**Who needs it and why**
- A builder of teaching benches equips one university thermodynamics laboratory at a time. Its students should see heat turn into walking.
- The product is a small six-legged walking beetle, driven only by shape memory alloy that electric current heats. It is tethered to the laboratory's existing bench.

**What it must do**
- Cross 0.3 m of level track in 5 minutes or less, in still room air without a fan.
- Stand on at least three feet at all times, with lifted feet at least 5 mm clear of the track.
- Complete each leg's stroke against 0.5 N at the foot, which students apply with a spring balance.
- Let students see every driving element at work.
- Let worn driving elements be replaced on site without soldering.

**Size and mass**
- At most 260 mm long and 300 mm wide, loose leads included.
- At most 250 g without the tether.

**What the bench provides**
- Heating supply: 5 V, fused at 5 A.
- Six half-bridge inputs for 350 ohm sensors, one per leg, with four leads each and 2.5 V excitation. Each needs at least 1 mV of change over a stroke.
- A tether that hangs from a stand. Its socket has 36 contacts in three rows of twelve at 2 mm pitch, with two M2 jack screws 32 mm apart.
- Tether and socket rest on the beetle with 0.2 N. Plugging in from above takes up to 50 N, while a hand holds the tail.
- A 4 mm laboratory test lead must reach the heaters' common pole.

**Volume and cost**
- Two a year.
- Build cost: aim for €1,500 each, tooling included.

## Design

Three feet must always stand, so I walk on two tripods: the front and rear feet of one side with the middle foot of the other. The middle foot then carries half the weight, 1.33 N at the 250 g limit with the tether's 0.2 N. With strokes of about 13 mm, the track takes 23 strokes, and each may last 13 s. Cooling in still air sets the pace.

**Rocking instead of lifting each leg**

My first idea is a lifting wire in every leg. That needs 24 sensor leads, six for swinging, six for lifting and one common: 37, and the socket has 36. Instead, the middle pair of legs rolls about the body's axis against the front and rear pairs. Two insulated lift wires with four leads do this, and the total is 35.

With feet 120 mm from the axis, rolling takes 1.33 N × 120 mm = 160 N mm. Each lift wire runs from the front cross beam over a yoke on the mast to the rear beam, so both of its strands pull. The anchors sit 15 mm to the side and the strands rise at 36°, which gives each an arm of about 8.8 mm, or 8.5 mm when the beetle stands on a tripod. A 0.38 mm nickel-titanium wire is rated at 19.7 N, and the cold wire opposite holds back with about 7.9 N. That leaves 19.7 × 17 − 7.9 × 18.2 = 191 N mm.

A 0.31 mm wire, scaled by area, leaves 127 N mm: too little. A 0.5 mm wire cools in about 14 s instead of 9 s, and the track would take almost 7 minutes. A lower mast also loses: with the wires crossing 30 mm above the spine instead of 44 mm, the arm falls to 6.4 mm and the torque to 150 N mm at best, which is too little.

In the gait, frame and mast lean 2° in opposite ways. The lifted feet rise 2 × 120 × sin 2° = 8.4 mm.

**One threaded rod as backbone**

A milled one-piece frame would be stiff, but it needs a large blank and cannot be adjusted. I use a bought M5 × 200 studding of class 8.8. Nuts set the beams on it, and it also carries the pivot and serves as the swing wires' common pole. The pairs stand 62 mm apart. At 80 mm the tripods would be steadier, but the beetle would be 263 mm long.

The lift wires bend the rod: about 15 N upward at each beam, some 50 mm from the pivot nuts, on a thread root of 6.4 mm³ gives 120 MPa. On M4 it would be about twice that.

The mast rolls on a phosphor bronze bush over a stainless sleeve. With 30 N on a 3.5 mm radius and a friction coefficient of 0.1, the greased pivot costs about 10 N mm. Dry, at a coefficient of 0.3, it would take all of the spare torque.

**A leg that is its own hinge, spring and sensor**

A pin hinge would need a return spring and a sensor besides. A stainless leaf, 13 × 0.3 mm with 31 mm free, does all three jobs and has no play. Its stiffness is 190,000 × 0.02925 / 31 = 179 N mm/rad.

A 0.2 mm swing wire of about 110 mm runs from 30 mm behind the leg's root to the foot. It pulls 5.6 N on an arm that grows from 23 to 27 mm. Ten degrees of swing takes about 4% of its length and moves the foot 13 mm.

The cold wire must be stretched again. Both leaf seats slant 6° and the leg stands 4° rearward, so the flat leaf is already bent 16° and pulls the wire with 2.2 N, about 70 MPa. With straight seats it would pull only 0.5 N. At full stroke the leaf takes 81 N mm of the wire's 151, which leaves 0.9 N at the foot, 76.5 mm from the hinge; at the start it is 1.0 N. A 0.15 mm wire would have almost nothing left.

A gauge on each face sees 0.15 × 0.175 / 31 = 840 microstrain over the stroke, which gives 2.1 mV. On the stiff leg bar it would be less than 0.1 mV.

Friction under two M2 screws should not decide a foot's height, so each leaf clamp has two spigots that dowel the leaf to its seat. The middle legs' wires start on an M3 rod in the mast, so rolling does not stretch them.

At the foot, the wire's ring is screwed to a brass eccentric, 6.8 mm from the foot screw. Turning the eccentric takes up the wire. Shoulder washers insulate it, and the M3 × 25 screw's tip is the foot.

**What two a year allows**

€1,500 with tooling rules out moulds, castings and forming dies. Beams, mast, leg bars and clamps are milled from aluminium 6061 stock, tilted for each slanted seat. The yoke is milled from brass. Eccentrics, tension nut and anchor screws are turned from brass, and the anchor bushes from phenolic laminate. The leaf is laser-cut and stays flat, so no forming tool is needed, and it fits either way round. One eccentric serves both sides. Of the pieces made to drawing, only the leg bars come in left and right. Rods, nuts, gauges and crimped wires are bought.

**Current, leads and the tether**

Three swing wires and one lift wire draw 3 × 0.66 + 2.25 = 4.2 A. All six swing wires with a lift wire would draw 6.2 A, more than the 5 A fuse is rated for, so the bench heats one tripod at a time. A strap carries the common pole past the pivot. The bundle is tied under the spine and ends in a plug that faces up, on a bracket of 2 mm aluminium sheet. At 50 N its stem bears 50 × 20 / 8 = 125 MPa; 1.5 mm sheet would yield. The tether is tied to a post on the same bracket, so it does not tug at the contacts.

**Putting it together**

The heater leads are soldered into loose eccentrics first, because the heat would harm washers and memory wire. Legs and anchors go onto the beams and mast while a driver still reaches every screw. Then the mast and beams go onto the spine. All six feet stand on a surface plate while the beam nuts are tightened. The swing wires are hooked on and taken up. The lift wires are laid over the yoke, the knurled nut raises it, and a set screw locks the stem. To replace a swing wire, I ease a nut and remove one screw. A lift wire needs the stem run down, its end nuts off, new insulating tape on its middle crimp and a new bead of silicone in the saddle.

**Against the brief**

- **Track time:** 0.6 s to rock, 3 s for the lifted legs to return and 9 s for the lift wire to cool make 12.6 s. 23 strokes then take 4.8 of the 5 minutes; to be tested with rubber caps on the feet, since bare screw tips may slip.
- **Three feet down:** to be tested. The tether's 0.2 N acts about 60 mm behind the tripod's rear edge, 12 N mm against an estimated righting moment of 57.
- **Foot clearance:** met, 8.4 mm against 5.
- **Foot force:** met, 0.9 N against 0.5 at the weaker end of the stroke.
- **Length and width:** met, about 227 of 260 and 265 of 300 mm over the lead loops.
- **Mass:** estimated at 190 g. With every lead and nut it could come to about 230 g, so it is to be weighed. Above 250 g, the brass eccentrics must get lighter.
- **Visible drive, no soldering:** met; all eight wires run in the open, held by screws and nuts.
- **Supply, sensor signal, socket:** met, with 4.2 of 5 A, 2.1 mV against 1, and 35 of 36 contacts.
- **Plugging force:** met, 125 MPa against a yield of about 190.
- **Test lead:** met by a 4 mm socket on the spine's nose.
- **Cost:** not costed. Stock material, bought hardware and the absence of dies serve it, but quotes must show whether it keeps to €1,500.

Some weak spots stay open. At 250 g the hot lift wire bears about 163 MPa, above the 150 I would like for long life, so I must work out a taller mast. The pivot must stay greased, and the manual needs an interval for it. The spine's thread has little fatigue margin beside the pivot nuts, an amplitude of 62 MPa against 64; an M6 spine is to be calculated, with its mass. There are no stops or overload springs, so the bench must never heat both lift wires together. That takes a changeover relay, which the buyer has yet to confirm. A stiff, jacketed tether could tip the beetle, so I must also ask whether the bench's is a loose braid.

design.py (build123d, millimetres) builds the pieces and their assembly, and ends with product, the parts list, where each made piece names the folder of its shop programs. Its other words: bodies: what moves as one, the first standing still; joins: how the copies of a body hold; joints: a tree, each at 0 in the pose drawn; flexible: thin and springy; cables: drawn only; order: each copy with the way it comes from, and how far; show: about six seconds of the product at work; flexes: a piece that bends as the hinge; in_place: wound, tied or threaded where it sits; carries: the load of its use; yearly: how many are made in a year; spec: the ratings, loads, sizes and flows of such a product; drives: what moves each axis; balances: it walks, flies, swims or balances. Part 1 of 2:

FILE: design.py
"""Six-legged walking beetle driven by shape memory wires.

Three pairs of legs stand on a threaded spine. Each leg is a stiff bar on a spring leaf: its wire pulls it
rearward and the leaf returns it. The middle pair and its mast roll about the spine, pulled by two wires
over the mast's yoke, so that the beetle rocks from one tripod onto the other. The nose is at -x.
"""
import math
from collections import namedtuple

from build123d import *


# Layout
PITCH = 62  # from one pair of legs to the next
ROOT_Y = 28  # ends of the beams and of the mast's wings
FOOT_Y = 120
HEIGHT = 13  # beams, leaves and leg bars
PLATE = 3  # beams, wings and leg bars
SWEEP = 4  # degrees by which a leg stands rearward on its cold wire
STROKE = 10  # degrees more when the wire is hot
TILT = 2  # degrees by which frame and mast lean, in opposite ways, on one tripod
ROLL_LIMIT = 8  # degrees each way from level
EDGE = 0.3  # lead-in chamfers
DRILL_POINT = 0.3  # of a drill's diameter

# Standard parts
Nut = namedtuple("Nut", "d flats h")
Washer = namedtuple("Washer", "bore d t")
Screw = namedtuple("Screw", "d pitch length head_d head_h slot")
NUT_M5, THIN_NUT_M5 = Nut(5, 8, 4.7), Nut(5, 8, 2.5)  # ISO 4032, ISO 4035
NUT_M3, NUT_M2 = Nut(3, 5.5, 2.4), Nut(2, 4, 1.6)  # ISO 4032
WASHER_M5, WASHER_M2 = Washer(5.3, 9, 1), Washer(2.2, 4.5, 0.3)  # ISO 7092
LEAF_SCREW = Screw(2, 0.4, 5, 3.8, 1.2, 0.5)  # ISO 2009, countersunk
LEAF_SCREW_CONE = (LEAF_SCREW.head_d - LEAF_SCREW.d) / 2
LEAF_SCREW_TOP = LEAF_SCREW.head_h - LEAF_SCREW_CONE
CRANK_SCREW = Screw(2, 0.4, 4, 3.8, 1.3, 0.5)  # ISO 1207
PLUG_SCREW = CRANK_SCREW._replace(length=6)  # ISO 1207
FOOT_SCREW = Screw(3, 0.5, 25, 5.5, 2, 0.8)  # ISO 1207
SET_SCREW_D, SET_SCREW_L, SET_SCREW_KEY = 2, 4, 0.9  # ISO 4026
M2_HOLE, M3_HOLE, M5_HOLE = 2.2, 3.2, 5.3  # in crimps, tags and the bracket

# Spine and anchor rod: black studding of class 8.8
SPINE_D, SPINE_PITCH, SPINE_L = 5, 0.8, 200
NOSE_X = -81
SPINE_HOLE = 5.1
ANCHOR_BACK = 30  # a swing wire starts this far behind its leg
ROD_D, ROD_PITCH, ROD_L, ROD_HOLE = 3, 0.5, 56, 3.1
ROD_X, ROD_Z = -19, 8  # front end, and height over the spine

# Leaf, its seats, its clamps and its gauges
LEAF_T = 0.3
LEAF_FREE = 31
LAP = 7  # clamped length at each end
SEAT_ANGLE = 6  # both seats slant, so that the flat leaf is bent far enough to stretch its cold wire
LEAF_BEND = SWEEP + 2 * SEAT_ANGLE
LEAF_R = LEAF_FREE / math.radians(LEAF_BEND)  # its middle plane, on the cold wire
SCREW_GAP = 6.5
SPIGOT_HOLE, SPIGOT_PLAY, SPIGOT_H, SPIGOT_EDGE = 3, 0.02, 1.8, 0.15  # a clamp's spigots, in reamed holes of leaf and seat
SPIGOT_RELIEF = 0.06  # the second spigot is a diamond pin: so much is taken off each side, in line with the first
COUNTERSINK = 3.9
CLAMP_T = 2
GAUGE_L, GAUGE_W, GAUGE_T, GAUGE_Y = 8, 6, 0.15, 37.5
PAD_L, PAD_W, PAD_T, PAD_Y = 5, 7, 0.1, 45.5
DOT_D, DOT_H, DOT_Y, DOT_Z = 1.6, 0.5, 1.2, 1.8  # solder dots, and their places from a pad's middle
HINGE_Y = ROOT_Y + LEAF_FREE / 2

# Leg bar and foot
BAR_Y = ROOT_Y + LEAF_FREE
STEP_Y, STEP_R = 107, 1.5
BOSS, BOSS_H = 5.5, 4.5
ECC_D, ECC_H, ECC_THROW, ECC_HOLE = 13, 8.5, 3.2, 4.3
CRANK_X, RECESS_R, RECESS_DEPTH = 3.6, 2.6, 1.7  # the wire's screw and its recess, at both ends so that one piece serves both sides
LEAD_HOLE, GROMMET_D, GROMMET_L = 2.5, 2.8, 2
SOLDER_HOLE, SOLDER_DEPTH = 1.3, 3.8
SHOULDER_D, SHOULDER_T, COLLAR_D, COLLAR_L, COLLAR_BORE = 6, 0.5, 4.2, 2, 3.1
TAPE_T = 0.3
INNER_TAPE_Y, INNER_TAPE_L, OUTER_TAPE_Y, OUTER_TAPE_L = 67, 13, 88, 11

# Mast
COLUMN_W, COLUMN_T, COLUMN_TOP = 12, 6, 28
WING_TOP, WING_R = 17, 2
STEM_D, STEM_L, STEM_IN = 4, 24, 8
STEM_CORE, STEM_TAP_DEPTH, STEM_DRILL_DEPTH = 3.3, 9.5, 12
SET_SCREW_Z = 24.5
BUSH_D, BUSH_L, BUSH_PRESS = 9, 6.4, 0.04
PIVOT_D, PIVOT_PLAY, END_PLAY = 7, 0.06, 0.2  # pressing the bush in takes 0.02 of that play
SLEEVE_EDGE = 0.15
TENSION_Z, TENSION_D, TENSION_T, TENSION_HUB, TENSION_H, TENSION_R, TENSION_ROUND = 32, 16, 3, 8, 9, 0.8, 1.2
YOKE_L, YOKE_W, YOKE_H, YOKE_R, YOKE_BEVEL = 14, 8, 5, 2, 1.2
YOKE_HOLE, YOKE_HOLE_DEPTH = 4.1, 3.8
SADDLE_Y, SADDLE_W = 4.5, 2.5
SADDLE_H, SADDLE_R = 3.2, 6  # crown and radius of a saddle's middle line
LINER_D, LINER_IN, LINER_DOWN = 2.1, 0.13, 0.1  # the liner leans toward its anchors: its crown lies so far off that line

# Anchors of the lift wires
LIFT_Y, LIFT_Z = 15, 2
ANCHOR_HOLE, GLUE_PLAY = 5, 0.05
ANCHOR_D, ANCHOR_L = 9, 5.5
STUD_D, STUD_PITCH, STUD_L, STUD_RELIEF_D = 3, 0.5, 13.5, 2.3  # the anchor screw's shank
TIP_D, TIP_PITCH, TIP_L, TIP_RELIEF_D = 2, 0.4, 3, 1.5  # its tip, for the wire's ring
FLANGE_D, FLANGE_T, RELIEF_W = 4.4, 0.8, 1.1  # its flange, with a thread relief on each side
KEY, KEY_PLAY, KEY_DEPTH, KEY_DRILL_DEPTH = 1.3, 0.02, 1.5, 2  # its hexagon socket
TRIM = 1.2  # an anchor screw can be set this far each way

# Memory wires, their crimps, and the leads
SWING_WIRE, LIFT_WIRE = 0.2, 0.38
LUG_T, LUG_RIM, LUG_TAIL, LUG_W = 0.3, 1.1, 3.1, 2  # ring and hook crimps of a swing wire
BARREL_W, BARREL_T, BARREL_L = 1.6, 0.7, 1.8  # their flattened barrels, on the tongue's end
BARREL_Z = 0.5  # a ring's barrel stands clear of the eccentric
BELL_D, BELL_L, BELL_R = 0.6, 2, 30  # a barrel's bell mouth, and the least radius that it leaves the wire
HOOK_BEND, RING_TURN = 6, 2  # degrees by which a hook is bent forward and a ring is turned, to point along the wire at half stroke
HOOK_SLANT = 20  # a hook opens so far toward its wire
CRIMP_T, CRIMP_NECK, CRIMP_REACH, CRIMP_D, CRIMP_BORE, CRIMP_L = 0.4, 2.6, 3.8, 1.1, 0.45, 2.6  # crimps of a lift wire
TAG_T, TAG_RIM, TAG_TAIL, TAG_W, TAG_EYE = 0.3, 1.2, 4, 2.6, 1.4
HEATER_LEAD, GAUGE_LEAD, GAUGE_TAIL, STRAP_LEAD = 1.2, 0.7, 0.6, 0.9  # 0.25 mm2 in a heater lead, 0.14 mm2 in the strap
TIE_X = (-43, 42, 81, 106)
TAIL_TIE_TURN = 70  # the last tie holds the bundle on the left of the spine
TIE_W, TIE_T, TIE_HEAD_W, TIE_HEAD_L, TIE_HEAD_H = 2.5, 0.8, 4.7, 3.6, 5
FRONT_BUNDLE_R, BUNDLE_R = 2, 2.9
SOCKET_X, SOCKET_D, SOCKET_L, SOCKET_TIP_D, SOCKET_TIP_L = -74, 12, 23, 9, 8
WAIST_L, WAIST_W, WAIST_DEPTH = 16, 1.6, 0.6
SOCKET_BORE, SOCKET_BORE_DEPTH = 4, 18  # for a 4 mm laboratory plug

# Tether plug: a shrouded crimp plug of 2 mm pitch with an M2 brass insert at each end. It faces up, over the rear wire nuts
PLUG_X, PLUG_L, PLUG_W, PLUG_H, PLUG_R = 94, 38, 8, 8, 1
PLUG_PITCH, PLUG_WAYS, PLUG_ROWS, PLUG_CELL, PIN_D, PIN_L = 2, 12, 3, 1.4, 0.5, 3
PLUG_BACK_L, PLUG_BACK_W, PLUG_BACK_H = 25, 7, 4  # its back, where the leads enter
SHROUD_L, SHROUD_W, SHROUD_DEPTH, SHROUD_KEY = 26, 6.4, 4, 1.5  # the pocket that takes the mate; two cut corners key it
PLUG_SCREW_Y = 16

# Its bracket: a stem on the spine's tail, a fork under the plug, and a post for the tether's tie
BRACKET_X, BRACKET_W, BRACKET_T, BRACKET_H, BRACKET_R = 113, 12, 2, 24, 2
FORK_PLAY, FORK_R, FORK_RELIEF = 0.3, 1, 2.5
POST_W, POST_H, POST_GAP, POST_NECK, NOTCH_W = 6, 30, 1, 4, 3
POST_TIE_DOWN, TETHER_R = 4, 3
LOOP_X, LOOP_Y, LOOP_R = 111, 10.5, 8  # the bundle turns up and forward beside the stem
FORK_TOP = BRACKET_H + BRACKET_T
POST_X = PLUG_X + PLUG_W / 2 + POST_GAP + BRACKET_T / 2  # its middle
POST_TIE_Z = FORK_TOP + POST_H - POST_TIE_DOWN

# Heights of the foot's stack, from the middle of the leg bar
BOSS_TOP = BOSS_H - HEIGHT / 2
ECC_Z = BOSS_TOP + SHOULDER_T + ECC_H / 2
ECC_TOP = ECC_Z + ECC_H / 2
HEAD_Z = ECC_TOP + SHOULDER_T
SOLE_Z = HEAD_Z - FOOT_SCREW.length
YOKE_Z = TENSION_Z + TENSION_H
SLEEVE_L = BUSH_L + END_PLAY
SPINE_Z = (FOOT_Y + 0.7) * math.sin(math.radians(TILT)) - SOLE_Z * math.cos(math.radians(TILT))

# A lift wire lies in one plane, which leans inward by LEAN. Its strands rise in that plane by RISE, straight from crimp to crimp.
CROWN_Y, CROWN_Z = SADDLE_Y - LINER_IN, YOKE_Z + SADDLE_H - LINER_DOWN
RING_OUT = -(PLATE + TRIM + FLANGE_T)  # a ring's seat, from its beam's outer face
STRAND_X = PITCH + PLATE / 2 + RING_OUT - CRIMP_T / 2
STRAND_H = math.hypot(LIFT_Y - CROWN_Y, CROWN_Z - LIFT_Z) - SADDLE_R - CRIMP_NECK
LEAN = math.degrees(math.atan2(LIFT_Y - CROWN_Y, CROWN_Z - LIFT_Z))
RISE = math.degrees(math.atan2(STRAND_H, STRAND_X) + math.asin(SADDLE_R / math.hypot(STRAND_H, STRAND_X)))

# The middles of a left leaf's seats, with x out of the seat, and the leaf's outer end seen from its inner one
SEAT_DROP = LAP / 2 * math.tan(math.radians(SEAT_ANGLE))
SEAT_THICK = (PLATE - SEAT_DROP) / math.cos(math.radians(SEAT_ANGLE))
ROOT_SEAT = Pos(PLATE / 2 - SEAT_DROP, ROOT_Y - LAP / 2, 0) * Rot(0, 0, SEAT_ANGLE)
ROOT_SEATS = [ROOT_SEAT, Rot(180, 0, 0) * ROOT_SEAT]
BAR_SEAT = Pos(PLATE / 2 - SEAT_DROP, BAR_Y + LAP / 2, 0) * Rot(0, 0, -SEAT_ANGLE)
LEAF_END = Pos(LEAF_R, LAP / 2, 0) * Rot(0, 0, -LEAF_BEND) * Pos(-LEAF_R, LAP / 2, 0)

UP = (Align.CENTER, Align.CENTER, Align.MIN)
DOWN = (Align.CENTER, Align.CENTER, Align.MAX)
SCREW_ZS = (-SCREW_GAP / 2, SCREW_GAP / 2)
ROUND_SPIGOT_X, DIAMOND_SPIGOT_X = SCREW_ZS
DIAMOND_XS = (DIAMOND_SPIGOT_X - SPIGOT_RELIEF, DIAMOND_SPIGOT_X + SPIGOT_RELIEF)  # the centres of its two flanks
REARWARD, FORWARD = Rot(0, 90, 0), Rot(0, -90, 0)  # turn a piece's z along the spine
LIFT_HOLES = [(side * LIFT_Y, LIFT_Z) for side in (1, -1)]
BAR_OUTLINE = [(BAR_Y, -HEIGHT / 2), (FOOT_Y + BOSS / 2, -HEIGHT / 2), (FOOT_Y + BOSS / 2, BOSS_TOP),
               (STEP_Y, BOSS_TOP), (STEP_Y, HEIGHT / 2), (BAR_Y, HEIGHT / 2)]
MAST_HALF = [(ROOT_Y, -HEIGHT / 2), (ROOT_Y, HEIGHT / 2), (COLUMN_W / 2, WING_TOP), (COLUMN_W / 2, COLUMN_TOP)]
MAST_OUTLINE = MAST_HALF + [(-y, z) for y, z in reversed(MAST_HALF)]
PLUG_CELLS = [((row - (PLUG_ROWS - 1) / 2) * PLUG_PITCH, (way - (PLUG_WAYS - 1) / 2) * PLUG_PITCH) for way in range(PLUG_WAYS) for row in range(PLUG_ROWS)]

# The left half of the bracket's fork, from the stem's bend round its prong to the relief beside the post; x = 0 is the stem's front face
FORK_X = PLUG_X - BRACKET_X
POST_ROOT = POST_X - BRACKET_X + BRACKET_T / 2 + BRACKET_R
RELIEF_X, RELIEF_Y = POST_ROOT + BRACKET_T, POST_W / 2 + FORK_RELIEF
FORK_HALF = [(-BRACKET_R, BRACKET_W / 2), (-BRACKET_R - BRACKET_T / 2, BRACKET_W / 2), (POST_ROOT, PLUG_L / 2),
             (FORK_X - PLUG_W / 2, PLUG_L / 2), (FORK_X - PLUG_W / 2, PLUG_BACK_L / 2 + FORK_PLAY),
             (FORK_X + PLUG_BACK_W / 2 + FORK_PLAY, PLUG_BACK_L / 2 + FORK_PLAY), (FORK_X + PLUG_BACK_W / 2 + FORK_PLAY, RELIEF_Y),
             (RELIEF_X, RELIEF_Y), (RELIEF_X, POST_W / 2), (POST_ROOT, POST_W / 2)]


def rims(part, radius):
    """The circular edges of that radius."""
    return part.edges().filter_by(GeomType.CIRCLE).filter_by(lambda edge: abs(edge.radius - radius) < 1e-4)


def cut_seat(seat):
    """A leaf's slanted seat, with two holes square to it: reamed for the clamp's spigots, and countersunk in front."""
    sink = (COUNTERSINK - SPIGOT_HOLE) / 2
    with Locations(seat * REARWARD):
        Box(2 * HEIGHT, 2 * LAP, PLATE, align=UP, mode=Mode.SUBTRACT)
    with Locations(*[seat * Pos(0, 0, z) * FORWARD for z in SCREW_ZS]):
        Cylinder(SPIGOT_HOLE / 2, PLATE, align=UP, mode=Mode.SUBTRACT)
        Cone(SPIGOT_HOLE / 2 + 2 * EDGE, SPIGOT_HOLE / 2, 2 * EDGE, mode=Mode.SUBTRACT)
        with Locations((0, 0, SEAT_THICK)):
            Cone(SPIGOT_HOLE / 2, SPIGOT_HOLE / 2 + 2 * sink, 2 * sink, mode=Mode.SUBTRACT)


# ---------------------------------------------------------------- made pieces
def make_beam():
    """Cross beam of the front or rear pair; the spine runs along x through the origin."""
    with BuildPart() as beam:
        with BuildSketch(Plane.YZ):
            Rectangle(2 * ROOT_Y, HEIGHT)
            Circle(SPINE_HOLE / 2, mode=Mode.SUBTRACT)
            with Locations(*LIFT_HOLES):
                Circle(ANCHOR_HOLE / 2, mode=Mode.SUBTRACT)
        extrude(amount=PLATE / 2, both=True)
        chamfer(rims(beam, SPINE_HOLE / 2) + rims(beam, ANCHOR_HOLE / 2), EDGE)
        for seat in ROOT_SEATS:
            cut_seat(seat)
    return beam.part


def make_mast():
    """Column with two wings for the middle legs; it rolls about x."""
    with BuildPart() as mast:
        with BuildSketch(Plane.YZ) as outline:
            Polygon(*MAST_OUTLINE, align=None)
            fillet(outline.vertices().filter_by(lambda corner: abs(corner.Y - WING_TOP) < 1e-4 or abs(corner.Z - WING_TOP) < 1e-4), WING_R)
        extrude(amount=PLATE / 2, both=True)
        with Locations((0, 0, -HEIGHT / 2)):
            Box(COLUMN_T, COLUMN_W, COLUMN_TOP + HEIGHT / 2, align=UP)
        with BuildSketch(Plane.YZ):
            Circle(BUSH_D / 2)
            with Locations((0, ROD_Z)):
                Circle(ROD_HOLE / 2)
        extrude(amount=COLUMN_T, both=True, mode=Mode.SUBTRACT)
        chamfer(rims(mast, BUSH_D / 2) + rims(mast, ROD_HOLE / 2), EDGE)
        for seat in ROOT_SEATS:
            cut_seat(seat)
        with Locations((0, 0, COLUMN_TOP)):
            Cylinder(STEM_D / 2, STEM_TAP_DEPTH, align=DOWN, mode=Mode.SUBTRACT)
            Cylinder(STEM_CORE / 2, STEM_DRILL_DEPTH, align=DOWN, mode=Mode.SUBTRACT)
        with BuildSketch(Plane.XZ):  # the set screw that locks the stem, once the wires are tensioned
            with Locations((0, SET_SCREW_Z)):
                Circle(SET_SCREW_D / 2)
        extrude(amount=COLUMN_W / 2, mode=Mode.SUBTRACT)
    return mast.part


def make_leg_bar():
    """Stiff outer part of a left leg, along y from the spine, with the tapped boss of the foot."""
    with BuildPart() as bar:
        with BuildSketch(Plane.YZ) as outline:
            Polygon(*BAR_OUTLINE, align=None)
            fillet(outline.vertices().sort_by_distance((STEP_Y, BOSS_TOP, 0))[0], STEP_R)
        extrude(amount=PLATE / 2, both=True)
        with Locations((0, FOOT_Y, BOSS_TOP)):
            Box(BOSS, BOSS, BOSS_H, align=DOWN)
            Cylinder(FOOT_SCREW.d / 2, BOSS_H, align=DOWN, mode=Mode.SUBTRACT)
        cut_seat(BAR_SEAT)
    return bar.part


def make_right_leg_bar():
    """The same bar, with its seat on the other face."""
    left = make_leg_bar()
    with BuildPart() as bar:
        add(left)
        mirror(about=Plane.YZ, mode=Mode.REPLACE)
    return bar.part


def make_leaf():
    """Flat spring strip that fits either way round, drawn as the cold wire bends it toward +x; the origin is the middle of its inner lap."""
    ends = (Pos(), LEAF_END)
    with BuildPart() as leaf:
        with Locations(*ends):
            Box(LEAF_T, LAP, HEIGHT)
        with BuildSketch(Plane.XZ.offset(-LAP / 2)):
            Rectangle(LEAF_T, HEIGHT)
        revolve(axis=Axis((LEAF_R, LAP / 2, 0), (0, 0, -1)), revolution_arc=LEAF_BEND)
        with Locations(*[end * Pos(0, 0, z) * REARWARD for end in ends for z in SCREW_ZS]):
            Cylinder(SPIGOT_HOLE / 2, PLATE, mode=Mode.SUBTRACT)
    return leaf.part


def make_leaf_clamp():
    """Plate behind each end of a leaf. Its tapped spigots dowel the leaf to its seat, and its broken edges spare the strip. Its shape is"""
    spigot = (SPIGOT_HOLE - SPIGOT_PLAY) / 2
    with BuildPart() as clamp:
        Box(HEIGHT, LAP, CLAMP_T, align=DOWN)
        chamfer(clamp.faces().sort_by(Axis.Z)[-1].edges(), EDGE)
        with BuildSketch():
            for x, mode in zip(DIAMOND_XS, (Mode.ADD, Mode.INTERSECT)):
                with Locations((x, 0)):
                    Circle(spigot, mode=mode)
            with Locations((ROUND_SPIGOT_X, 0)):
                Circle(spigot)
        extrude(amount=SPIGOT_H)
        with Locations(*[(x, 0, 0) for x in SCREW_ZS]):
            Cylinder(LEAF_SCREW.d / 2, 2 * (CLAMP_T + SPIGOT_H), mode=Mode.SUBTRACT)
        chamfer(rims(clamp, spigot).group_by(Axis.Z)[-1], SPIGOT_EDGE)
    return clamp.part


def make_eccentric():
    """A crank on the foot screw: the swing wire's ring is screwed to it, so turning it takes the wire up. The lead in its side feeds the wire."""
    with BuildPart() as eccentric:
        Cylinder(ECC_D / 2, ECC_H)
        chamfer(rims(eccentric, ECC_D / 2), EDGE)
        with Locations((-ECC_THROW, 0, 0)):
            Cylinder(ECC_HOLE / 2, ECC_H, mode=Mode.SUBTRACT)
        chamfer(rims(eccentric, ECC_HOLE / 2), EDGE)
        for end in (1, -1):  # the recesses are open toward the spine and the rear
            with BuildSketch(Plane.XY.offset(end * ECC_H / 2)):
                with Locations((CRANK_X - RECESS_R, RECESS_R)):
                    RectangleRounded(ECC_D, ECC_D, RECESS_R, align=(Align.MIN, Align.MAX))
            extrude(amount=-end * RECESS_DEPTH, mode=Mode.SUBTRACT)
        with Locations((CRANK_X, 0, 0)):
            Cylinder(CRANK_SCREW.d / 2, ECC_H, mode=Mode.SUBTRACT)
        for d, depth in ((LEAD_HOLE, GROMMET_L), (SOLDER_HOLE, SOLDER_DEPTH)):  # the grommet's seat, and the lead's solder cup
            floor = ECC_D / 2 - depth
            with BuildSketch():
                Polygon((0, ECC_D / 2), (0, floor - DRILL_POINT * d), (d / 2, floor), (d / 2, ECC_D / 2), align=None)
            revolve(axis=Axis.Y, mode=Mode.SUBTRACT)
    return eccentric.part


def make_pivot_bush():
    """Pressed into the mast, and run in PTFE grease; both ends stand proud, so that the washers run on bronze"""
    with BuildPart() as bush:
        Cylinder((BUSH_D + BUSH_PRESS) / 2, BUSH_L)
        chamfer(bush.edges().filter_by(GeomType.CIRCLE), EDGE)
        Cylinder(PIVOT_D / 2, BUSH_L, mode=Mode.SUBTRACT)
        chamfer(rims(bush, PIVOT_D / 2), EDGE)
    return bush.part


def make_pivot_sleeve():
    """Smooth journal on the spine's thread, a little longer than the bush"""
    with BuildPart() as sleeve:
        Cylinder((PIVOT_D - PIVOT_PLAY) / 2, SLEEVE_L)
        chamfer(sleeve.edges().filter_by(GeomType.CIRCLE), SLEEVE_EDGE)
        Cylinder(SPINE_HOLE / 2, SLEEVE_L, mode=Mode.SUBTRACT)
    return sleeve.part


def make_tension_nut():
    """Knurled nut, bonded to the stem: it screws the stem up under the yoke and so tensions both lift wires."""
    with BuildPart() as nut:
        Cylinder(TENSION_D / 2, TENSION_T, align=UP)
        Cylinder(TENSION_HUB / 2, TENSION_H, align=UP)
        fillet(rims(nut, TENSION_HUB / 2).sort_by(Axis.Z)[0], TENSION_R)
        fillet(rims(nut, TENSION_D / 2).sort_by(Axis.Z)[-1], TENSION_ROUND)
        chamfer(rims(nut, TENSION_D / 2).sort_by(Axis.Z)[:1] + rims(nut, TENSION_HUB / 2).sort_by(Axis.Z)[-1:], EDGE)
        Cylinder(STEM_D / 2, TENSION_H, align=UP, mode=Mode.SUBTRACT)
    return nut.part


def make_yoke():
    """Cap on the stem, with an arched, round-bottomed saddle for each lift wire's middle crimp."""
    with BuildPart() as yoke:
        with BuildSketch():
            RectangleRounded(YOKE_W, YOKE_L, YOKE_R)
        extrude(amount=YOKE_H)
        chamfer(yoke.faces().sort_by(Axis.Z)[0].edges(), YOKE_BEVEL)
        chamfer(yoke.faces().sort_by(Axis.Z)[-1].edges(), EDGE)
        for side in (1, -1):
            with BuildSketch(Plane.YZ):
                with Locations((side * SADDLE_Y, SADDLE_H + YOKE_H / 2)):
                    SlotCenterToCenter(YOKE_H, SADDLE_W, rotation=90)
            revolve(axis=Axis((0, 0, SADDLE_H - SADDLE_R), (0, 1, 0)), mode=Mode.SUBTRACT)
        Cylinder(YOKE_HOLE / 2, YOKE_HOLE_DEPTH, align=UP, mode=Mode.SUBTRACT)
        chamfer(rims(yoke, YOKE_HOLE / 2).sort_by(Axis.Z)[0], EDGE)
    return yoke.part


def make_anchor_bush():
    """Insulates the end of a lift wire from its beam; z = 0 is the beam's outer face."""
    spigot = (ANCHOR_HOLE - GLUE_PLAY) / 2
    with BuildPart() as bush:
        Cylinder(ANCHOR_D / 2, ANCHOR_L, align=UP)
        Cylinder(spigot, PLATE, align=DOWN)
        chamfer(rims(bush, ANCHOR_D / 2) + rims(bush, spigot).sort_by(Axis.Z)[:1], EDGE)
        Cylinder(STUD_D / 2, 2 * ANCHOR_L, mode=Mode.SUBTRACT)
    return bush.part


def make_anchor_screw():
    """Terminal and adjuster of one end of a lift wire. A nut clamps the wire's ring on its flange (z = 0); a key turns it in its bush."""
    end = FLANGE_T + STUD_L
    with BuildPart() as screw:
        Cylinder(FLANGE_D / 2, FLANGE_T, align=UP)
        Cylinder(STUD_RELIEF_D / 2, end, align=UP)
        Cylinder(TIP_RELIEF_D / 2, TIP_L, align=DOWN)
        with Locations((0, 0, end)):
            Cylinder(STUD_D / 2, STUD_L - RELIEF_W, align=DOWN)
        with Locations((0, 0, -TIP_L)):
            Cylinder(TIP_D / 2, TIP_L - RELIEF_W, align=UP)
        chamfer(rims(screw, STUD_D / 2).sort_by(Axis.Z)[-1:] + rims(screw, TIP_D / 2).sort_by(Axis.Z)[:1], EDGE)
        with Locations((0, 0, end)):
            Cylinder(KEY / 2, KEY_DRILL_DEPTH, align=DOWN, mode=Mode.SUBTRACT)
        with BuildSketch(Plane.XY.offset(end)):
            RegularPolygon((KEY + KEY_PLAY) / 2, 6, major_radius=False)
        extrude(amount=-KEY_DEPTH, mode=Mode.SUBTRACT)
    return screw.part


def make_plug_bracket():
    """Two nuts clamp its stem on the spine's tail. Its fork reaches forward under the plug, and the tether is tied to its post"""
    bend_z, post_z, post_x = BRACKET_H - BRACKET_R, FORK_TOP + BRACKET_R, POST_X - BRACKET_X
    with BuildPart() as bracket:
        with BuildSketch(Plane.YZ):
            Rectangle(BRACKET_W, bend_z, align=(Align.CENTER, Align.MIN))
            Circle(BRACKET_W / 2)
            Circle(M5_HOLE / 2, mode=Mode.SUBTRACT)
        extrude(amount=BRACKET_T)
        with BuildSketch(Plane.XY.offset(bend_z)):
            Rectangle(BRACKET_T, BRACKET_W, align=(Align.MIN, Align.CENTER))
        revolve(axis=Axis((-BRACKET_R, 0, bend_z), (0, -1, 0)), revolution_arc=90)
        with BuildSketch(Plane.XY.offset(BRACKET_H)) as fork:
            Polygon(*FORK_HALF, *[(x, -y) for x, y in reversed(FORK_HALF)], align=None)
            rounded = [(x, side * y, 0) for x, y in FORK_HALF[1:-1] for side in (1, -1)]
            fillet([fork.vertices().sort_by_distance(corner)[0] for corner in rounded], FORK_R)
            with Locations(*[(FORK_X, side * PLUG_SCREW_Y) for side in (1, -1)]):
                Circle(M2_HOLE / 2, mode=Mode.SUBTRACT)
        extrude(amount=BRACKET_T)
        with BuildSketch(Plane.XY.offset(post_z)):
            with Locations((post_x, 0)):
                Rectangle(BRACKET_T, POST_W)
        revolve(axis=Axis((POST_ROOT, 0, post_z), (0, -1, 0)), revolution_arc=90)
        with BuildSketch(Plane.YZ.offset(post_x)) as post:
            with Locations((0, post_z)):
                Rectangle(POST_W, POST_H - BRACKET_R, align=(Align.CENTER, Align.MIN))
            fillet(post.vertices().group_by(Axis.Y)[-1], FORK_R)
            with Locations(*[(side * POST_W / 2, POST_TIE_Z) for side in (1, -1)]):
                Rectangle(POST_W - POST_NECK, NOTCH_W, mode=Mode.SUBTRACT)
        extrude(amount=BRACKET_T / 2, both=True)
    return bracket.part


# ---------------------------------------------------------------- bought pieces
def make_studding(d, length):
    with BuildPart() as rod:
        Cylinder(d / 2, length, align=DOWN)
        chamfer(rod.edges().filter_by(GeomType.CIRCLE), EDGE)
    return rod.part


def make_nut(size):
    corner = size.flats / 2 / math.cos(math.radians(30))
    bevel = (corner - size.flats / 2) * math.tan(math.radians(30))
    with BuildPart() as nut:
        with BuildSketch(Plane.XZ):
            Polygon((size.d / 2, 0), (size.flats / 2, 0), (corner, bevel), (corner, size.h - bevel),
                    (size.flats / 2, size.h), (size.d / 2, size.h), align=None)
        revolve(axis=Axis.Z)
        with BuildSketch():
            RegularPolygon(size.flats / 2, 6, major_radius=False)
        extrude(amount=size.h, mode=Mode.INTERSECT)
    return nut.part


def make_washer(size):
    with BuildPart() as washer:
        Cylinder(size.d / 2, size.t, align=UP)
        Cylinder(size.bore / 2, size.t, align=UP, mode=Mode.SUBTRACT)
    return washer.part


def make_cheese_screw(size):
    with BuildPart() as screw:
        Cylinder(size.head_d / 2, size.head_h, align=UP)
        fillet(rims(screw, size.head_d / 2).sort_by(Axis.Z)[-1], size.head_h / 5)
        with Locations((0, 0, size.head_h)):
            Box(size.slot, size.head_d, size.head_h / 2, align=DOWN, mode=Mode.SUBTRACT)
        Cylinder(size.d / 2, size.length, align=DOWN)
        chamfer(rims(screw, size.d / 2).sort_by(Axis.Z)[0], size.pitch)
    return screw.part


def make_leaf_screw():
    """z = 0 is the rim of the head's cone."""
    size, cone, top = LEAF_SCREW, LEAF_SCREW_CONE, LEAF_SCREW_TOP
    with BuildPart() as screw:
        Cylinder(size.head_d / 2, top, align=UP)
        Cone(size.d / 2, size.head_d / 2, cone, align=DOWN)
        Cylinder(size.d / 2, size.length - top, align=DOWN)
        chamfer(rims(screw, size.d / 2).sort_by(Axis.Z)[0], size.pitch / 2)
        with Locations((0, 0, top)):
            Box(size.slot, size.head_d, size.slot, align=DOWN, mode=Mode.SUBTRACT)
    return screw.part


def make_set_screw():
    with BuildPart() as screw:
        Cylinder(SET_SCREW_D / 2, SET_SCREW_L, align=DOWN)
        chamfer(rims(screw, SET_SCREW_D / 2).sort_by(Axis.Z)[0], EDGE)
        with BuildSketch():
            RegularPolygon(SET_SCREW_KEY / 2, 6, major_radius=False)
        extrude(amount=-SET_SCREW_L / 3, mode=Mode.SUBTRACT)
    return screw.part


def make_shoulder_washer():
    with BuildPart() as washer:
        Cylinder(SHOULDER_D / 2, SHOULDER_T, align=UP)
        Cylinder(COLLAR_D / 2, COLLAR_L, align=DOWN)
        Cylinder(COLLAR_BORE / 2, 2 * COLLAR_L, mode=Mode.SUBTRACT)
    return washer.part


def make_grommet():
    """At its free size: its seat squeezes it onto the lead."""
    with BuildPart() as grommet:
        Cylinder(GROMMET_D / 2, GROMMET_L, align=DOWN)
        Cylinder(HEATER_LEAD / 2, GROMMET_L, align=DOWN, mode=Mode.SUBTRACT)
    return grommet.part


def barrel(hole, bend, hook=False):
    """The middle of a swing wire crimp's barrel, with y along the wire."""
    return Pos(0, hole / 2 + LUG_TAIL, LUG_T if hook else BARREL_Z) * Rot(bend, 0, 0)


def make_wire_crimp(hole, bend, hook=False):
    """End of a swing wire. The barrel is bent from +y toward +z to point along the wire, which flexes in the bell mouth and not at the grip.
    The pull draws a hook into its seat; slack, it lifts off once a nut is eased."""
    with BuildPart() as lug:
        with BuildSketch():
            Circle(hole / 2 + LUG_RIM)
            Rectangle(LUG_W, hole / 2 + LUG_TAIL, align=(Align.CENTER, Align.MIN))
            Circle(hole / 2, mode=Mode.SUBTRACT)
            if hook:
                Rectangle(hole, hole, rotation=-HOOK_SLANT, align=(Align.MAX, Align.CENTER), mode=Mode.SUBTRACT)
        extrude(amount=LUG_T)
        with BuildSketch(Plane(barrel(hole, bend, hook) * Rot(90, 0, 0))):
            Ellipse(BARREL_W / 2, BARREL_T / 2)
        extrude(amount=BARREL_L / 2, both=True)
        throat = Plane(barrel(hole, bend, hook) * Pos(0, BARREL_L / 2, 0))
        with BuildSketch(throat):
            Rectangle(BELL_D / 2, BELL_L, align=Align.MIN)
            with Locations((SWING_WIRE / 2 + BELL_R, 0)):
                Circle(BELL_R, mode=Mode.INTERSECT)
        revolve(axis=Axis(throat.origin, throat.y_dir))
    return lug.part


CRIMP_TONGUE = Pos(0, CRIMP_NECK, CRIMP_T / 2) * Rot(-RISE, 0, 0)  # z runs along the strand


def make_end_crimp():
    """Ring crimp of a lift wire. Its tongue is bent to point along the strand, so the wire leaves it straight."""
    with BuildPart() as crimp:
        with BuildSketch():
            Circle(M2_HOLE / 2 + LUG_RIM)
            Rectangle(2 * CRIMP_D, CRIMP_NECK, align=(Align.CENTER, Align.MIN))
            Circle(M2_HOLE / 2, mode=Mode.SUBTRACT)
        extrude(amount=CRIMP_T)
        with Locations(CRIMP_TONGUE):
            Box(2 * CRIMP_D, CRIMP_T, CRIMP_REACH - CRIMP_L / 2, align=UP)
            with Locations((0, 0, CRIMP_REACH)):
                Cylinder(CRIMP_D / 2, CRIMP_L, align=DOWN)
                Cylinder(CRIMP_BORE / 2, CRIMP_L, align=DOWN, mode=Mode.SUBTRACT)
    return crimp.part


def on_arch(angle):
    """On a middle crimp's line, from its crown, with x along it."""
    return Pos(0, 0, -SADDLE_R) * Rot(0, angle, 0) * Pos(0, 0, SADDLE_R)


def make_arch(d, bore):
    """A lift wire's middle crimp, or the liner round it. The copper carries pull and current over the saddle, so the bent wire inside stays cold."""
    with BuildPart() as arch:
        with BuildSketch(Plane(on_arch(-RISE) * REARWARD)):
            Circle(d / 2)
            Circle(bore / 2, mode=Mode.SUBTRACT)
        revolve(axis=Axis((0, 0, -SADDLE_R), (0, 1, 0)), revolution_arc=2 * RISE)
    return arch.part


def tag_eye(hole):
    """From a solder tag's screw to its eye."""
    return hole / 2 + TAG_RIM + TAG_TAIL - TAG_W / 2


def make_solder_tag(hole):
    """The tail points along +x."""
    with BuildPart() as tag:
        with BuildSketch():
            Circle(hole / 2 + TAG_RIM)
            with Locations((tag_eye(hole) / 2, 0)):
                SlotCenterToCenter(tag_eye(hole), TAG_W)
            Circle(hole / 2, mode=Mode.SUBTRACT)
            with Locations((tag_eye(hole), 0)):
                Circle(TAG_EYE / 2, mode=Mode.SUBTRACT)
        extrude(amount=TAG_T)
    return tag.part


def make_foil(length, width, thickness, dots):
    """A gauge or a solder pad: a thin carrier on z = 0, along y, with its solder dots. It follows the leaf, but is drawn flat"""
    with BuildPart() as foil:
        Box(width, length, thickness, align=UP)
        with Locations(*[(x, y, thickness) for x, y in dots]):
            Cylinder(DOT_D / 2, DOT_H, align=UP)
        fillet(rims(foil, DOT_D / 2).group_by(Axis.Z)[-1], 0.9 * DOT_H)
    return foil.part


def make_tape(length, bulges):
    """Tape wound round a leg bar, along y; it stands off at the bulges (x, z), where leads lie under it."""
    corners = [(PLATE / 2, HEIGHT / 2), (-PLATE / 2, HEIGHT / 2), *bulges]
    inside = sorted([(x, way * z) for x, z in corners for way in (1, -1)], key=lambda p: math.atan2(p[1], p[0]))
    with BuildPart() as tape:
        with BuildSketch(Plane.XZ):
            Polygon(*inside, align=None)
            offset(amount=TAPE_T)
            Polygon(*inside, align=None, mode=Mode.SUBTRACT)
        extrude(amount=length / 2, both=True)
    return tape.part


def make_tie_head():
    """The strap runs through it along z."""
    with BuildPart() as head:
        with BuildSketch():
            RectangleRounded(TIE_HEAD_W, TIE_HEAD_L, TIE_T)
            with Locations((0, -TIE_T)):
                Rectangle(TIE_W, TIE_T / 2, mode=Mode.SUBTRACT)
        extrude(amount=TIE_HEAD_H / 2, both=True)
    return head.part


def make_cable_tie(bundle_r):
    """Drawn shut round the spine (along x) and the bundle under it, with its head toward -y."""
    drop, rod_r = SPINE_D / 2 + bundle_r, SPINE_D / 2
    lean = (bundle_r - rod_r) / drop
    level = math.sqrt(1 - lean ** 2)
    with BuildPart() as tie:
        with BuildSketch(Plane.YZ):
            for grow, mode in ((TIE_T, Mode.ADD), (0, Mode.SUBTRACT)):
                top, low = rod_r + grow, bundle_r + grow
                Circle(top, mode=mode)
                with Locations((0, -drop)):
                    Circle(low, mode=mode)
                Polygon((-top * level, top * lean), (-low * level, low * lean - drop),
                        (low * level, low * lean - drop), (top * level, top * lean), align=None, mode=mode)
        extrude(amount=TIE_W / 2, both=True)
        add(make_tie_head().moved(Location((0, -rod_r - TIE_HEAD_L / 2 - EDGE, rod_r))))
    return tie.part


def make_tether_tie():
    """Drawn shut round the neck of the bracket's post (along z) and the room of the tether in front of it, with its head behind"""
    middle = -BRACKET_T / 2 - TETHER_R
    with BuildPart() as tie:
        with BuildSketch():
            with BuildSketch(mode=Mode.PRIVATE) as room:
                with Locations((middle, 0)):
                    Circle(TETHER_R)
                Polygon((middle, -TETHER_R), (-BRACKET_T / 2, -TETHER_R), (BRACKET_T / 2, -POST_NECK / 2),
                        (BRACKET_T / 2, POST_NECK / 2), (-BRACKET_T / 2, TETHER_R), (middle, TETHER_R), align=None)
            add(room.sketch)
            offset(amount=TIE_T)
            add(room.sketch, mode=Mode.SUBTRACT)
        extrude(amount=TIE_W / 2, both=True)
        add(make_tie_head().moved(Pos(BRACKET_T / 2 + TIE_HEAD_L / 2 + EDGE, 0, 0) * Rot(0, 0, 90) * REARWARD))
    return tie.part


def make_nose_socket():
    """Insulated 4 mm socket for a test lead, along +z from its tapped end. It is empty while the beetle walks."""
    with BuildPart() as socket:
        Cylinder(SOCKET_D / 2, SOCKET_L, align=UP)
        Cylinder(SOCKET_TIP_D / 2, SOCKET_L + SOCKET_TIP_L, align=UP)
        fillet(rims(socket, SOCKET_D / 2) + rims(socket, SOCKET_TIP_D / 2).sort_by(Axis.Z)[-1:], 1)
        with BuildSketch(Plane.XZ):
            with Locations((SOCKET_D / 2, WAIST_L)):
                Rectangle(2 * WAIST_DEPTH, WAIST_W)
        revolve(axis=Axis.Z, mode=Mode.SUBTRACT)
        Cylinder(SPINE_D / 2, SOCKET_X - NOSE_X + 2, align=UP, mode=Mode.SUBTRACT)
        with Locations((0, 0, SOCKET_L + SOCKET_TIP_L)):
            Cylinder(SOCKET_BORE / 2, SOCKET_BORE_DEPTH, align=DOWN, mode=Mode.SUBTRACT)
    return socket.part


def make_tether_plug():
    """It seats on z = 0, and the leads enter from below. The mate enters the keyed shroud from above. Each insert takes a screw of the
    bracket from below and a jack screw of the mate from above. Its place is"""
    with BuildPart() as plug:
        with BuildSketch():
            RectangleRounded(PLUG_W, PLUG_L, PLUG_R)
            with Locations(*[(0, side * PLUG_SCREW_Y) for side in (1, -1)]):
                Circle(PLUG_SCREW.d / 2, mode=Mode.SUBTRACT)
        extrude(amount=PLUG_H)
        with BuildSketch():
            RectangleRounded(PLUG_BACK_W, PLUG_BACK_L, PLUG_R / 2)
            with Locations(*PLUG_CELLS):
                Rectangle(PLUG_CELL, PLUG_CELL, mode=Mode.SUBTRACT)
        extrude(amount=-PLUG_BACK_H)
        with BuildSketch(Plane.XY.offset(PLUG_H)) as shroud:
            Rectangle(SHROUD_W, SHROUD_L)
            chamfer(shroud.vertices().group_by(Axis.X)[0], SHROUD_KEY)
        extrude(amount=-SHROUD_DEPTH, mode=Mode.SUBTRACT)
        chamfer(plug.faces().sort_by(Axis.Z)[-1].inner_wires().sort_by(SortBy.LENGTH)[-1].edges(), EDGE)
        with Locations(*[(x, y, PLUG_H - SHROUD_DEPTH) for x, y in PLUG_CELLS]):
            Cylinder(PIN_D / 2, PIN_L, align=UP)
    return plug.part


# ---------------------------------------------------------------- places
PLACE = {"frame": Pos(0, 0, SPINE_Z) * Rot(-TILT, 0, 0), "mast": Pos(0, 0, SPINE_Z) * Rot(TILT, 0, 0)}
FRAME, MAST = PLACE["frame"], PLACE["mast"]

# side: +1 is left. lead: one colour for each tripod. loop: how deep that lead hangs at the foot.
# arch, sag: how high over the leg and how far under it the gauges' leads run back.
Leg = namedtuple("Leg", "name carrier x side lead loop arch sag")
LEGS = [Leg("front left", "frame", -PITCH, 1, "black", 8, 8.5, 10), Leg("front right", "frame", -PITCH, -1, "red", 14, 9, 9.5),
        Leg("middle left", "mast", 0, 1, "red", 10, 11, 9), Leg("middle right", "mast", 0, -1, "black", 7, 8, 7.5),
        Leg("rear left", "frame", PITCH, 1, "black", 8, 14, 8), Leg("rear right", "frame", PITCH, -1, "red", 8, 8.5, 7.5)]
SPINE_LEGS = [leg for leg in LEGS if leg.carrier == "frame"]
MAST_LEGS = [leg for leg in LEGS if leg.carrier == "mast"]
ANCHORS = [(end, side) for end in (-1, 1) for side in (1, -1)]


def root(leg):
    return PLACE[leg.carrier] * Pos(leg.x, 0, 0)


def outward(leg):
    """Turns +y toward the leg's foot, and keeps x."""
    return Rot(0 if leg.side > 0 else 180, 0, 0)


def leaf_root(leg):
    return root(leg) * outward(leg) * ROOT_SEAT * Pos(LEAF_T / 2, 0, 0)


def laps(leg):
    """The middles of a leaf's two seats."""
    return [leaf_root(leg) * end * Pos(-LEAF_T / 2, 0, 0) for end in (Pos(), LEAF_END)]


def bar(leg):
    """The root's frame, as the bent leaf carries it along with the bar."""
    return laps(leg)[1] * BAR_SEAT.inverse() * outward(leg)


def in_leaf(leg, y):
    """In the bent leaf's middle plane."""
    return leaf_root(leg) * Pos(LEAF_R, LAP / 2, 0) * Rot(0, 0, -math.degrees((y - ROOT_Y) / LEAF_R)) * Pos(-LEAF_R, 0, 0)


def on_leaf(leg, y, length, face):
    """For a foil of that length on the leaf's hollow rear (+1) or its front (-1), with z out of that face."""
    bow = length ** 2 / (8 * LEAF_R) if face > 0 else 0
    return in_leaf(leg, y) * Pos(face * LEAF_T / 2 + bow, 0, 0) * Rot(0, 90 * face, 0)


def foot(leg, z):
    return bar(leg) * Pos(0, leg.side * FOOT_Y, z)


def on_eccentric(leg):
    return foot(leg, ECC_Z) * Pos(ECC_THROW, 0, 0) * outward(leg)


def crank(leg, z=0):
    """On the floor of the eccentric's upper recess."""
    return foot(leg, ECC_TOP - RECESS_DEPTH + z) * Pos(ECC_THROW + CRANK_X, 0, 0)


def hook_z(leg):
    return ROD_Z if leg.carrier == "mast" else 0


def wire_slope(leg):
    """Degrees by which a swing wire rises from its hook to its ring."""
    return math.degrees(math.atan2(ECC_TOP - RECESS_DEPTH + BARREL_Z - hook_z(leg), FOOT_Y))


def root_crimp(leg):
    """The left and the right hook lie on each other between two nuts, so that both wires start at the same distance. Each is turned to its wire's slope."""
    return root(leg) * Pos(ANCHOR_BACK + leg.side * LUG_T, 0, hook_z(leg)) * Rot(0, 0, 0 if leg.side > 0 else 180) * Rot(wire_slope(leg), 0, 0) * FORWARD


def root_barrel(leg):
    return root_crimp(leg) * barrel(hook_hole(leg), leg.side * HOOK_BEND, hook=True)


def foot_crimp(leg):
    """Turned on its screw so that it points at the wire's hook at half stroke."""
    hook = (crank(leg).inverse() * root_barrel(leg)).position
    return crank(leg) * Rot(0, 0, math.degrees(math.atan2(-hook.X, hook.Y)) + leg.side * RING_TURN)


def foot_barrel(leg):
    return foot_crimp(leg) * barrel(M2_HOLE, -wire_slope(leg))


def hook_hole(leg):
    return M3_HOLE if leg.carrier == "mast" else M5_HOLE


def anchor(end, side, out=0):
    """At a lift wire's end, with z out of the beam's outer face and x downward."""
    return FRAME * Pos(end * (PITCH + PLATE / 2 + out), side * LIFT_Y, LIFT_Z) * Rot(0, 0, 0 if end > 0 else 180) * REARWARD


def end_crimp(end, side):
    """On the anchor screw's flange, with z toward the mast and y toward the saddle."""
    return anchor(end, side, RING_OUT) * Rot(0, 0, 90 + end * side * LEAN) * Rot(0, 180, 0)


def middle_crimp(side):
    return MAST * Pos(0, side * CROWN_Y, CROWN_Z) * Rot(side * LEAN, 0, 0)


def along_x(place, x, way, z=0):
    """A nut, washer or tag that lies against x and faces forward (-1) or rearward (+1)."""
    return place * Pos(x, 0, z) * (REARWARD if way > 0 else FORWARD)


# What the spine carries, each as (x, way): a washer and a nut on each side of the pivot, of each beam and of each pair of hooks
WAYS = (-1, 1)
STRAP_TAG_X = SLEEVE_L / 2 + WASHER_M5.t + NUT_M5.h
WIRE_NUT_XS = (ANCHOR_BACK - PITCH, ANCHOR_BACK + PITCH)
CLAMPED = [(0, SLEEVE_L / 2), (-PITCH, PLATE / 2), (PITCH, PLATE / 2), *[(x, LUG_T) for x in WIRE_NUT_XS]]
SPINE_WASHERS = [(x + way * half, way) for x, half in CLAMPED for way in WAYS]
SPINE_NUTS = [(x + way * WASHER_M5.t, way) for x, way in SPINE_WASHERS]
LOCK_NUTS = [(-STRAP_TAG_X - TAG_T, -1), (STRAP_TAG_X, 1), (SOCKET_X, 1), (BRACKET_X - TAG_T, -1), (BRACKET_X + BRACKET_T, 1)]
ROD_NUTS = [(-COLUMN_T / 2 - TAG_T, -1), (COLUMN_T / 2, 1), (ANCHOR_BACK - LUG_T, -1), (ANCHOR_BACK + LUG_T, 1)]
SPINE_TAG = along_x(FRAME, -STRAP_TAG_X, -1) * Rot(0, 0, 90)
TAIL_TAG = along_x(FRAME, BRACKET_X, -1) * Rot(0, 0, -90)
ROD_TAG = along_x(MAST, -COLUMN_T / 2, -1, ROD_Z)
TIES = [FRAME * Pos(x, 0, 0) * Rot(turn, 0, 0) for x, turn in zip(TIE_X, (0, 0, 0, TAIL_TIE_TURN))]
PLUG = FRAME * Pos(PLUG_X, 0, FORK_TOP)


# ---------------------------------------------------------------- wires and leads
def spot(place, x, y, z):
    return [round(v, 3) for v in (place * Pos(x, y, z)).position]


def heading(place, x, y, z):
    return [round(v, 4) for v in ((place * Pos(x, y, z)).position - place.position).normalized()]


def via(body, place, point, way=None):
    return [body, spot(place, *point)] + ([heading(place, *way)] if way else [])


def by_root(leg, x, y, z):
    return via(leg.carrier, root(leg), (x, leg.side * y, z))


def by_bar(leg, x, y, z):
    return via(leg.name, bar(leg), (x, leg.side * y, z))


def cable(d, finish, through):
    return {"d": d, "finish": finish, "through": through}


def swing_wire(leg):
    """Straight from the hook's grip to that of the ring on the eccentric."""
    grip = (0, BARREL_L / 4, 0)
    return cable(SWING_WIRE, "dark grey steel", [via(leg.carrier, root_barrel(leg), grip), via(leg.name, foot_barrel(leg), grip)])


def lift_strand(end, side):
    """Straight from an end crimp to the middle crimp."""
    return cable(LIFT_WIRE, "dark grey steel", [via("frame", end_crimp(end, side) * CRIMP_TONGUE, (0, 0, CRIMP_REACH - CRIMP_L / 4)),
                                                via("mast", middle_crimp(side) * on_arch(end * RISE), (-end * CRIMP_L / 4, 0, 0))])


# The bundle's middle along the spine as (x, y, z), and how far it spreads between its ties
BUNDLE = [(TIE_X[0] - 2, 0, -4.6, 1), (TIE_X[0] + 1.5, 0, -4.9, 1), (-37.5, 0, -6.7, 1), (WIRE_NUT_XS[0], 0, -7.4, 1.15), (-18, 0, -8, 1.5),
          (0, 0, -9.6, 1.4), (16, 0, -9.3, 1.2), (30, 0, -7, 1.2), (TIE_X[1] - 2, 0, -5.4, 1), (TIE_X[1] + 2, 0, -5.4, 1), (53, 0, -7.5, 1),
          (PITCH, 0, -9.2, 1), (70, 0, -8.5, 1), (TIE_X[2] - 2, 0, -5.5, 1), (TIE_X[2] + 1.5, 0.2, -5.7, 1), (86.5, 1.5, -7.4, 1),
          (WIRE_NUT_XS[1], 4, -7.3, 1.1), (98, 5.6, -5.3, 1), (TIE_X[3] - 2, 5.1, -2, 1), (TIE_X[3] + 2, 5.6, -1.7, 1)]
LOOP = [FRAME * Pos(LOOP_X, LOOP_Y, LOOP_R) * Rot(0, -angle, 0) * Pos(0, 0, -LOOP_R) for angle in (30, 75, 120, 165)]
PACKING, FAN_R = 0.9, 4

def heater_lead(leg):
    """From the eccentric in a loop under the foot, through the outer tape, and over the leg to the spine."""
    rear, hang = PLATE / 2 + HEATER_LEAD / 2 + 0.1, leg.loop
    out = FOOT_Y + ECC_D / 2
    return [by_bar(leg, ECC_THROW, out - SOLDER_DEPTH + 0.2, ECC_Z), by_bar(leg, ECC_THROW, out - 1.5, ECC_Z),
            by_bar(leg, ECC_THROW, out + 0.5, ECC_Z - 0.1),
            by_bar(leg, 0.5 * hang, out + 4.5, ECC_Z - 2.5), by_bar(leg, 0.65 * hang, out + 5, 3.5 - hang), by_bar(leg, 0.6 * hang, out, -hang),
            by_bar(leg, 4.2, FOOT_Y - 2, -0.5 * hang - 4), by_bar(leg, 3, STEP_Y + 2, -5.5),
            by_bar(leg, rear, OUTER_TAPE_Y + OUTER_TAPE_L + 1, -2.5), by_bar(leg, rear, OUTER_TAPE_Y + OUTER_TAPE_L / 2, 0.5),
            by_bar(leg, rear, OUTER_TAPE_Y - 0.5, 4), by_bar(leg, 3.5, 79, 7.4), by_bar(leg, 5.5, 66, 7.8),
            by_root(leg, 8.5, HINGE_Y, 6), by_root(leg, 10.5, 24, 1.5)]


def gauge_lead(leg, face, up):
    """From a pad outward under the inner tape, round, and back with slack: the front pair below, the rear pair above."""
    start = via(leg.carrier, on_leaf(leg, PAD_Y, PAD_L, face), (-face * leg.side * up * DOT_Z, DOT_Y, PAD_T + DOT_H + GAUGE_LEAD / 3))
    tape_end, z = INNER_TAPE_Y + INNER_TAPE_L, up * 0.45
    if face < 0:
        x, wide = -PLATE / 2 - 0.45, 0.4 * up
        return [start, by_bar(leg, -1.4, 54, 2 * up - 0.8), by_bar(leg, x - 0.1, BAR_Y + 1, z), by_bar(leg, x, INNER_TAPE_Y, z),
                by_bar(leg, x, tape_end - 4, z), by_bar(leg, x - 0.1, tape_end, z - 0.2), by_bar(leg, x - 0.6, tape_end + 4 + wide, -4),
                by_bar(leg, x - 0.8, tape_end, 1 - leg.sag - wide), by_bar(leg, x - 0.6, 66, -leg.sag - wide), by_root(leg, 1, HINGE_Y, -8.5 - wide),
                by_root(leg, 7, 22, -8 - wide)]
    x, wide = PLATE / 2 + LEAF_T + CLAMP_T + 0.55, -0.5 * up
    return [start, by_bar(leg, 3, 53, 1.3 * up), by_bar(leg, x, BAR_Y, z), by_bar(leg, x, BAR_Y + LAP - 2, z),
            by_bar(leg, x - 0.5, INNER_TAPE_Y + 2, z), by_bar(leg, 3.6, tape_end - 3, z), by_bar(leg, 3.7, tape_end + 1, z + 0.5),
            by_bar(leg, 4.2, tape_end + 4.5 + wide, 4.5), by_bar(leg, 3, tape_end, leg.arch / 2 + 4 + wide), by_bar(leg, 3, 66, leg.arch + wide),
            by_root(leg, 6.5, HINGE_Y, leg.arch / 2 + 3 + wide), by_root(leg, 8.5, 24, 3 + wide)]


def gauge_tail(leg, face, up):
    """A gauge's own lead, in a slack loop past the leaf's edge to the pad."""
    way = -face * leg.side * up
    gauge, pad = on_leaf(leg, GAUGE_Y, GAUGE_L, face), on_leaf(leg, PAD_Y, PAD_L, face)
    lift, peak = DOT_H + GAUGE_TAIL / 3, HEIGHT / 2 + (4.5 if up > 0 else 3)
    points = [(gauge, (way * DOT_Z, DOT_Y, GAUGE_T + lift)), (gauge, (way * (peak - 3.5), 0.3, 1)), (gauge, (way * peak, 3.7, 1)),
              (pad, (way * (peak - 3.5), -0.8, 1)), (pad, (way * DOT_Z, -DOT_Y, PAD_T + lift))]
    return cable(GAUGE_TAIL, "yellow plastic", [via(leg.carrier, *point) for point in points])


def anchor_lead(end, side):
    """From the tag of a lift anchor down and in toward the spine."""
    tag = anchor(end, side, ANCHOR_L + TAG_T)
    eye = via("frame", tag, (tag_eye(M3_HOLE), 0, HEATER_LEAD / 3))
    points = [(-72, 14, -7.5), (-76, 8.5, -9), (-72, 2.5, -9), (-62, 1.5, -8.8), (-53, 1.5, -6)] if end < 0 else [(70.5, 13, -8), (72.5, 7, -9.3)]
    return [eye] + [via("frame", FRAME, (x, side * y, z)) for x, y, z in points]


def common_lead():
    """From the tag on the spine's tail up in front of the bracket's stem."""
    eye = via("frame", TAIL_TAG, (tag_eye(M5_HOLE), 0, TAG_T + HEATER_LEAD / 3))
    return [eye] + [via("frame", FRAME, p) for p in ((110.5, -9.5, 3.5), (108, -10.5, 9), (104, -11, 13.5))]


def into_plug(x, y, start):
    """From start, under the fork, and up in a quarter circle into that cell of the plug. The front rows' leads lie lowest."""
    cell = PLUG * Pos(x, y, -PLUG_BACK_H)
    away = (cell.inverse() * Pos(*start)).position
    turned, r = cell * Rot(0, 0, math.degrees(math.atan2(away.Y, away.X))), FAN_R + 0.6 * (PLUG_PITCH - x)
    arc = [via("frame", turned, (r - r * math.cos(a), 0, -0.5 - r * math.sin(a)), (-math.sin(a), 0, math.cos(a))) for a in (math.pi / 2, math.pi / 4, 0)]
    return arc + [via("frame", cell, (0, 0, PLUG_BACK_H), (0, 0, 1))]


def harness():
    """Every lead joins the bundle behind its own leg, keeps its place in it, and ends in the tether plug."""
    leads = []
    for x, joins in ((-PITCH, TIE_X[0] - 2), (0, 16), (PITCH, TIE_X[2] - 2)):
        pair = [leg for leg in LEGS if leg.x == x]
        for leg in pair:
            turn_in = lambda z, leg=leg: [by_root(leg, min(joins - x - 5.5, 11.5), 8, z)]
            leads += [(GAUGE_LEAD, "red" if up > 0 else "yellow", gauge_lead(leg, face, up) + turn_in(-7.5 if face < 0 else -5.5), joins)
                      for face in WAYS for up in WAYS]
        for leg in pair:
            leads.append((HEATER_LEAD, leg.lead, heater_lead(leg) + [by_root(leg, min(joins - x - 5, 12), 8, -5)], joins))
        if x:
            leads += [(HEATER_LEAD, "red", anchor_lead(x // PITCH, side), joins) for side in WAYS]
    runs, filled = [], 0
    for k, (d, colour, points, joins) in enumerate(leads):
        r, angle = math.sqrt((filled + d * d / 8) / PACKING) - d / 4, math.radians(137.5 * k)
        filled += d * d / 4
        dy, dz = r * math.cos(angle), r * math.sin(angle)
        run = [via("frame", FRAME, (x, y + spread * dy, z + spread * dz)) for x, y, z, spread in BUNDLE if x >= joins]
        runs.append((d, colour, points + run + [via("frame", at, (0, dy, dz)) for at in LOOP]))
    runs.append((HEATER_LEAD, "black", common_lead()))
    runs.sort(key=lambda run: run[2][-1][1][1])  # from right to left, as the plug's cells are counted
    return [cable(d, f"{colour} plastic", points + into_plug(*cell, points[-1][1])) for (d, colour, points), cell in zip(runs, PLUG_CELLS)]


def wire_tails():
    """The spare ends of the swing wires stand out of the foot crimps, uncut."""
    ends = {"front left": [[(4.5, 120.5, 8.5), (3, 122, 12), (6, 122, 15)]],
            "middle right": [[(6.5, 121, 7.6), (7.5, 126.5, 7), (10.5, 126.5, 1), (13.5, 122, -3), (16, 120, -10)]],
            "front right": [[(4, 120.5, 8), (1.9, 122.8, 10), (1.5, 122, 13), (2.6, 121, 18), (1, 120, 23), (-3, 120, 29)],
                            [(4, 121, 7.6), (1.5, 123.3, 8.3), (-0.8, 123.2, 10.8), (-4, 122, 15)]]}
    return [cable(SWING_WIRE, "dark grey steel", [via(leg.name, foot_barrel(leg), (0, -BARREL_L / 2, 0)), via(leg.name, foot_crimp(leg), (0, 2, 2.1))]
                  + [by_bar(leg, *p) for p in tail]) for leg in LEGS for tail in ends.get(leg.name, [])]


def nose_tie():
    """A sleeved tie wire, without current."""
    x, r = SOCKET_X - WAIST_L, SOCKET_D / 2 - WAIST_DEPTH + 0.25
    turns = [via("frame", FRAME, (x - a / 900, -r * math.cos(math.radians(a)), r * math.sin(math.radians(a)))) for a in range(0, 361, 30)]
    sleeved = [via("frame", FRAME, p) for p in ((-PITCH - 1, -ROOT_Y + 1, -HEIGHT / 2 - 0.4), (-PITCH - 6, -24, -7), (x + 8, -13, -3))]
    return [cable(0.8, "black plastic", sleeved + turns[:1]), cable(0.5, "tinned", turns)]


def strap():
    """Carries the swing wires' common pole past the pivot to the anchor rod."""
    return cable(STRAP_LEAD, "red plastic", [
        via("mast", ROD_TAG, (tag_eye(M3_HOLE), 0, TAG_T + STRAP_LEAD / 3)), via("mast", MAST, (-5.2, 4.6, 12)),
        via("mast", MAST, (-7, 7.5, 8.3)), via("frame", FRAME, (-9.2, 7.8, 4.3)), via("frame", SPINE_TAG, (tag_eye(M5_HOLE), 0, TAG_T + STRAP_LEAD / 3))])


if __name__ == "__main__":
    beam, leaf, clamp, eccentric = make_beam(), make_leaf(), make_leaf_clamp(), make_eccentric()
    left_bar, right_bar = make_leg_bar(), make_right_leg_bar()
    anchor_bush, anchor_screw, shoulder_washer, grommet = make_anchor_bush(), make_anchor_screw(), make_shoulder_washer(), make_grommet()
    washer_m5, washer_m2 = make_washer(WASHER_M5), make_washer(WASHER_M2)
    nut_m5, thin_nut, nut_m3, nut_m2 = make_nut(NUT_M5), make_nut(THIN_NUT_M5), make_nut(NUT_M3), make_nut(NUT_M2)
    leaf_screw, foot_screw, crank_screw = make_leaf_screw(), make_cheese_screw(FOOT_SCREW), make_cheese_screw(CRANK_SCREW)
    hook_m5, hook_m3 = (make_wire_crimp(hole, HOOK_BEND, hook=True) for hole in (M5_HOLE, M3_HOLE))
    right_hook_m5, right_hook_m3 = (make_wire_crimp(hole, -HOOK_BEND, hook=True) for hole in (M5_HOLE, M3_HOLE))
    ring, middle_ring = (make_wire_crimp(M2_HOLE, -wire_slope(legs[0])) for legs in (SPINE_LEGS, MAST_LEGS))
    plug_screw = make_cheese_screw(PLUG_SCREW)
    tag_m3, tag_m5, tie = make_solder_tag(M3_HOLE), make_solder_tag(M5_HOLE), make_cable_tie(BUNDLE_R)
    lift_ring, arch, liner = make_end_crimp(), make_arch(CRIMP_D, CRIMP_BORE), make_arch(LINER_D, CRIMP_D)
    gauge = make_foil(GAUGE_L, GAUGE_W, GAUGE_T, [(way * DOT_Z, DOT_Y) for way in WAYS])
    pad = make_foil(PAD_L, PAD_W, PAD_T, [(way * DOT_Z, end * DOT_Y) for way in WAYS for end in WAYS])
    inner_tape = make_tape(INNER_TAPE_L, [(-PLATE / 2 - 1, 1.2), (PLATE / 2 + 3.2, 1.2)])
    outer_tape = make_tape(OUTER_TAPE_L, [(PLATE / 2 + 1.4, 5)])
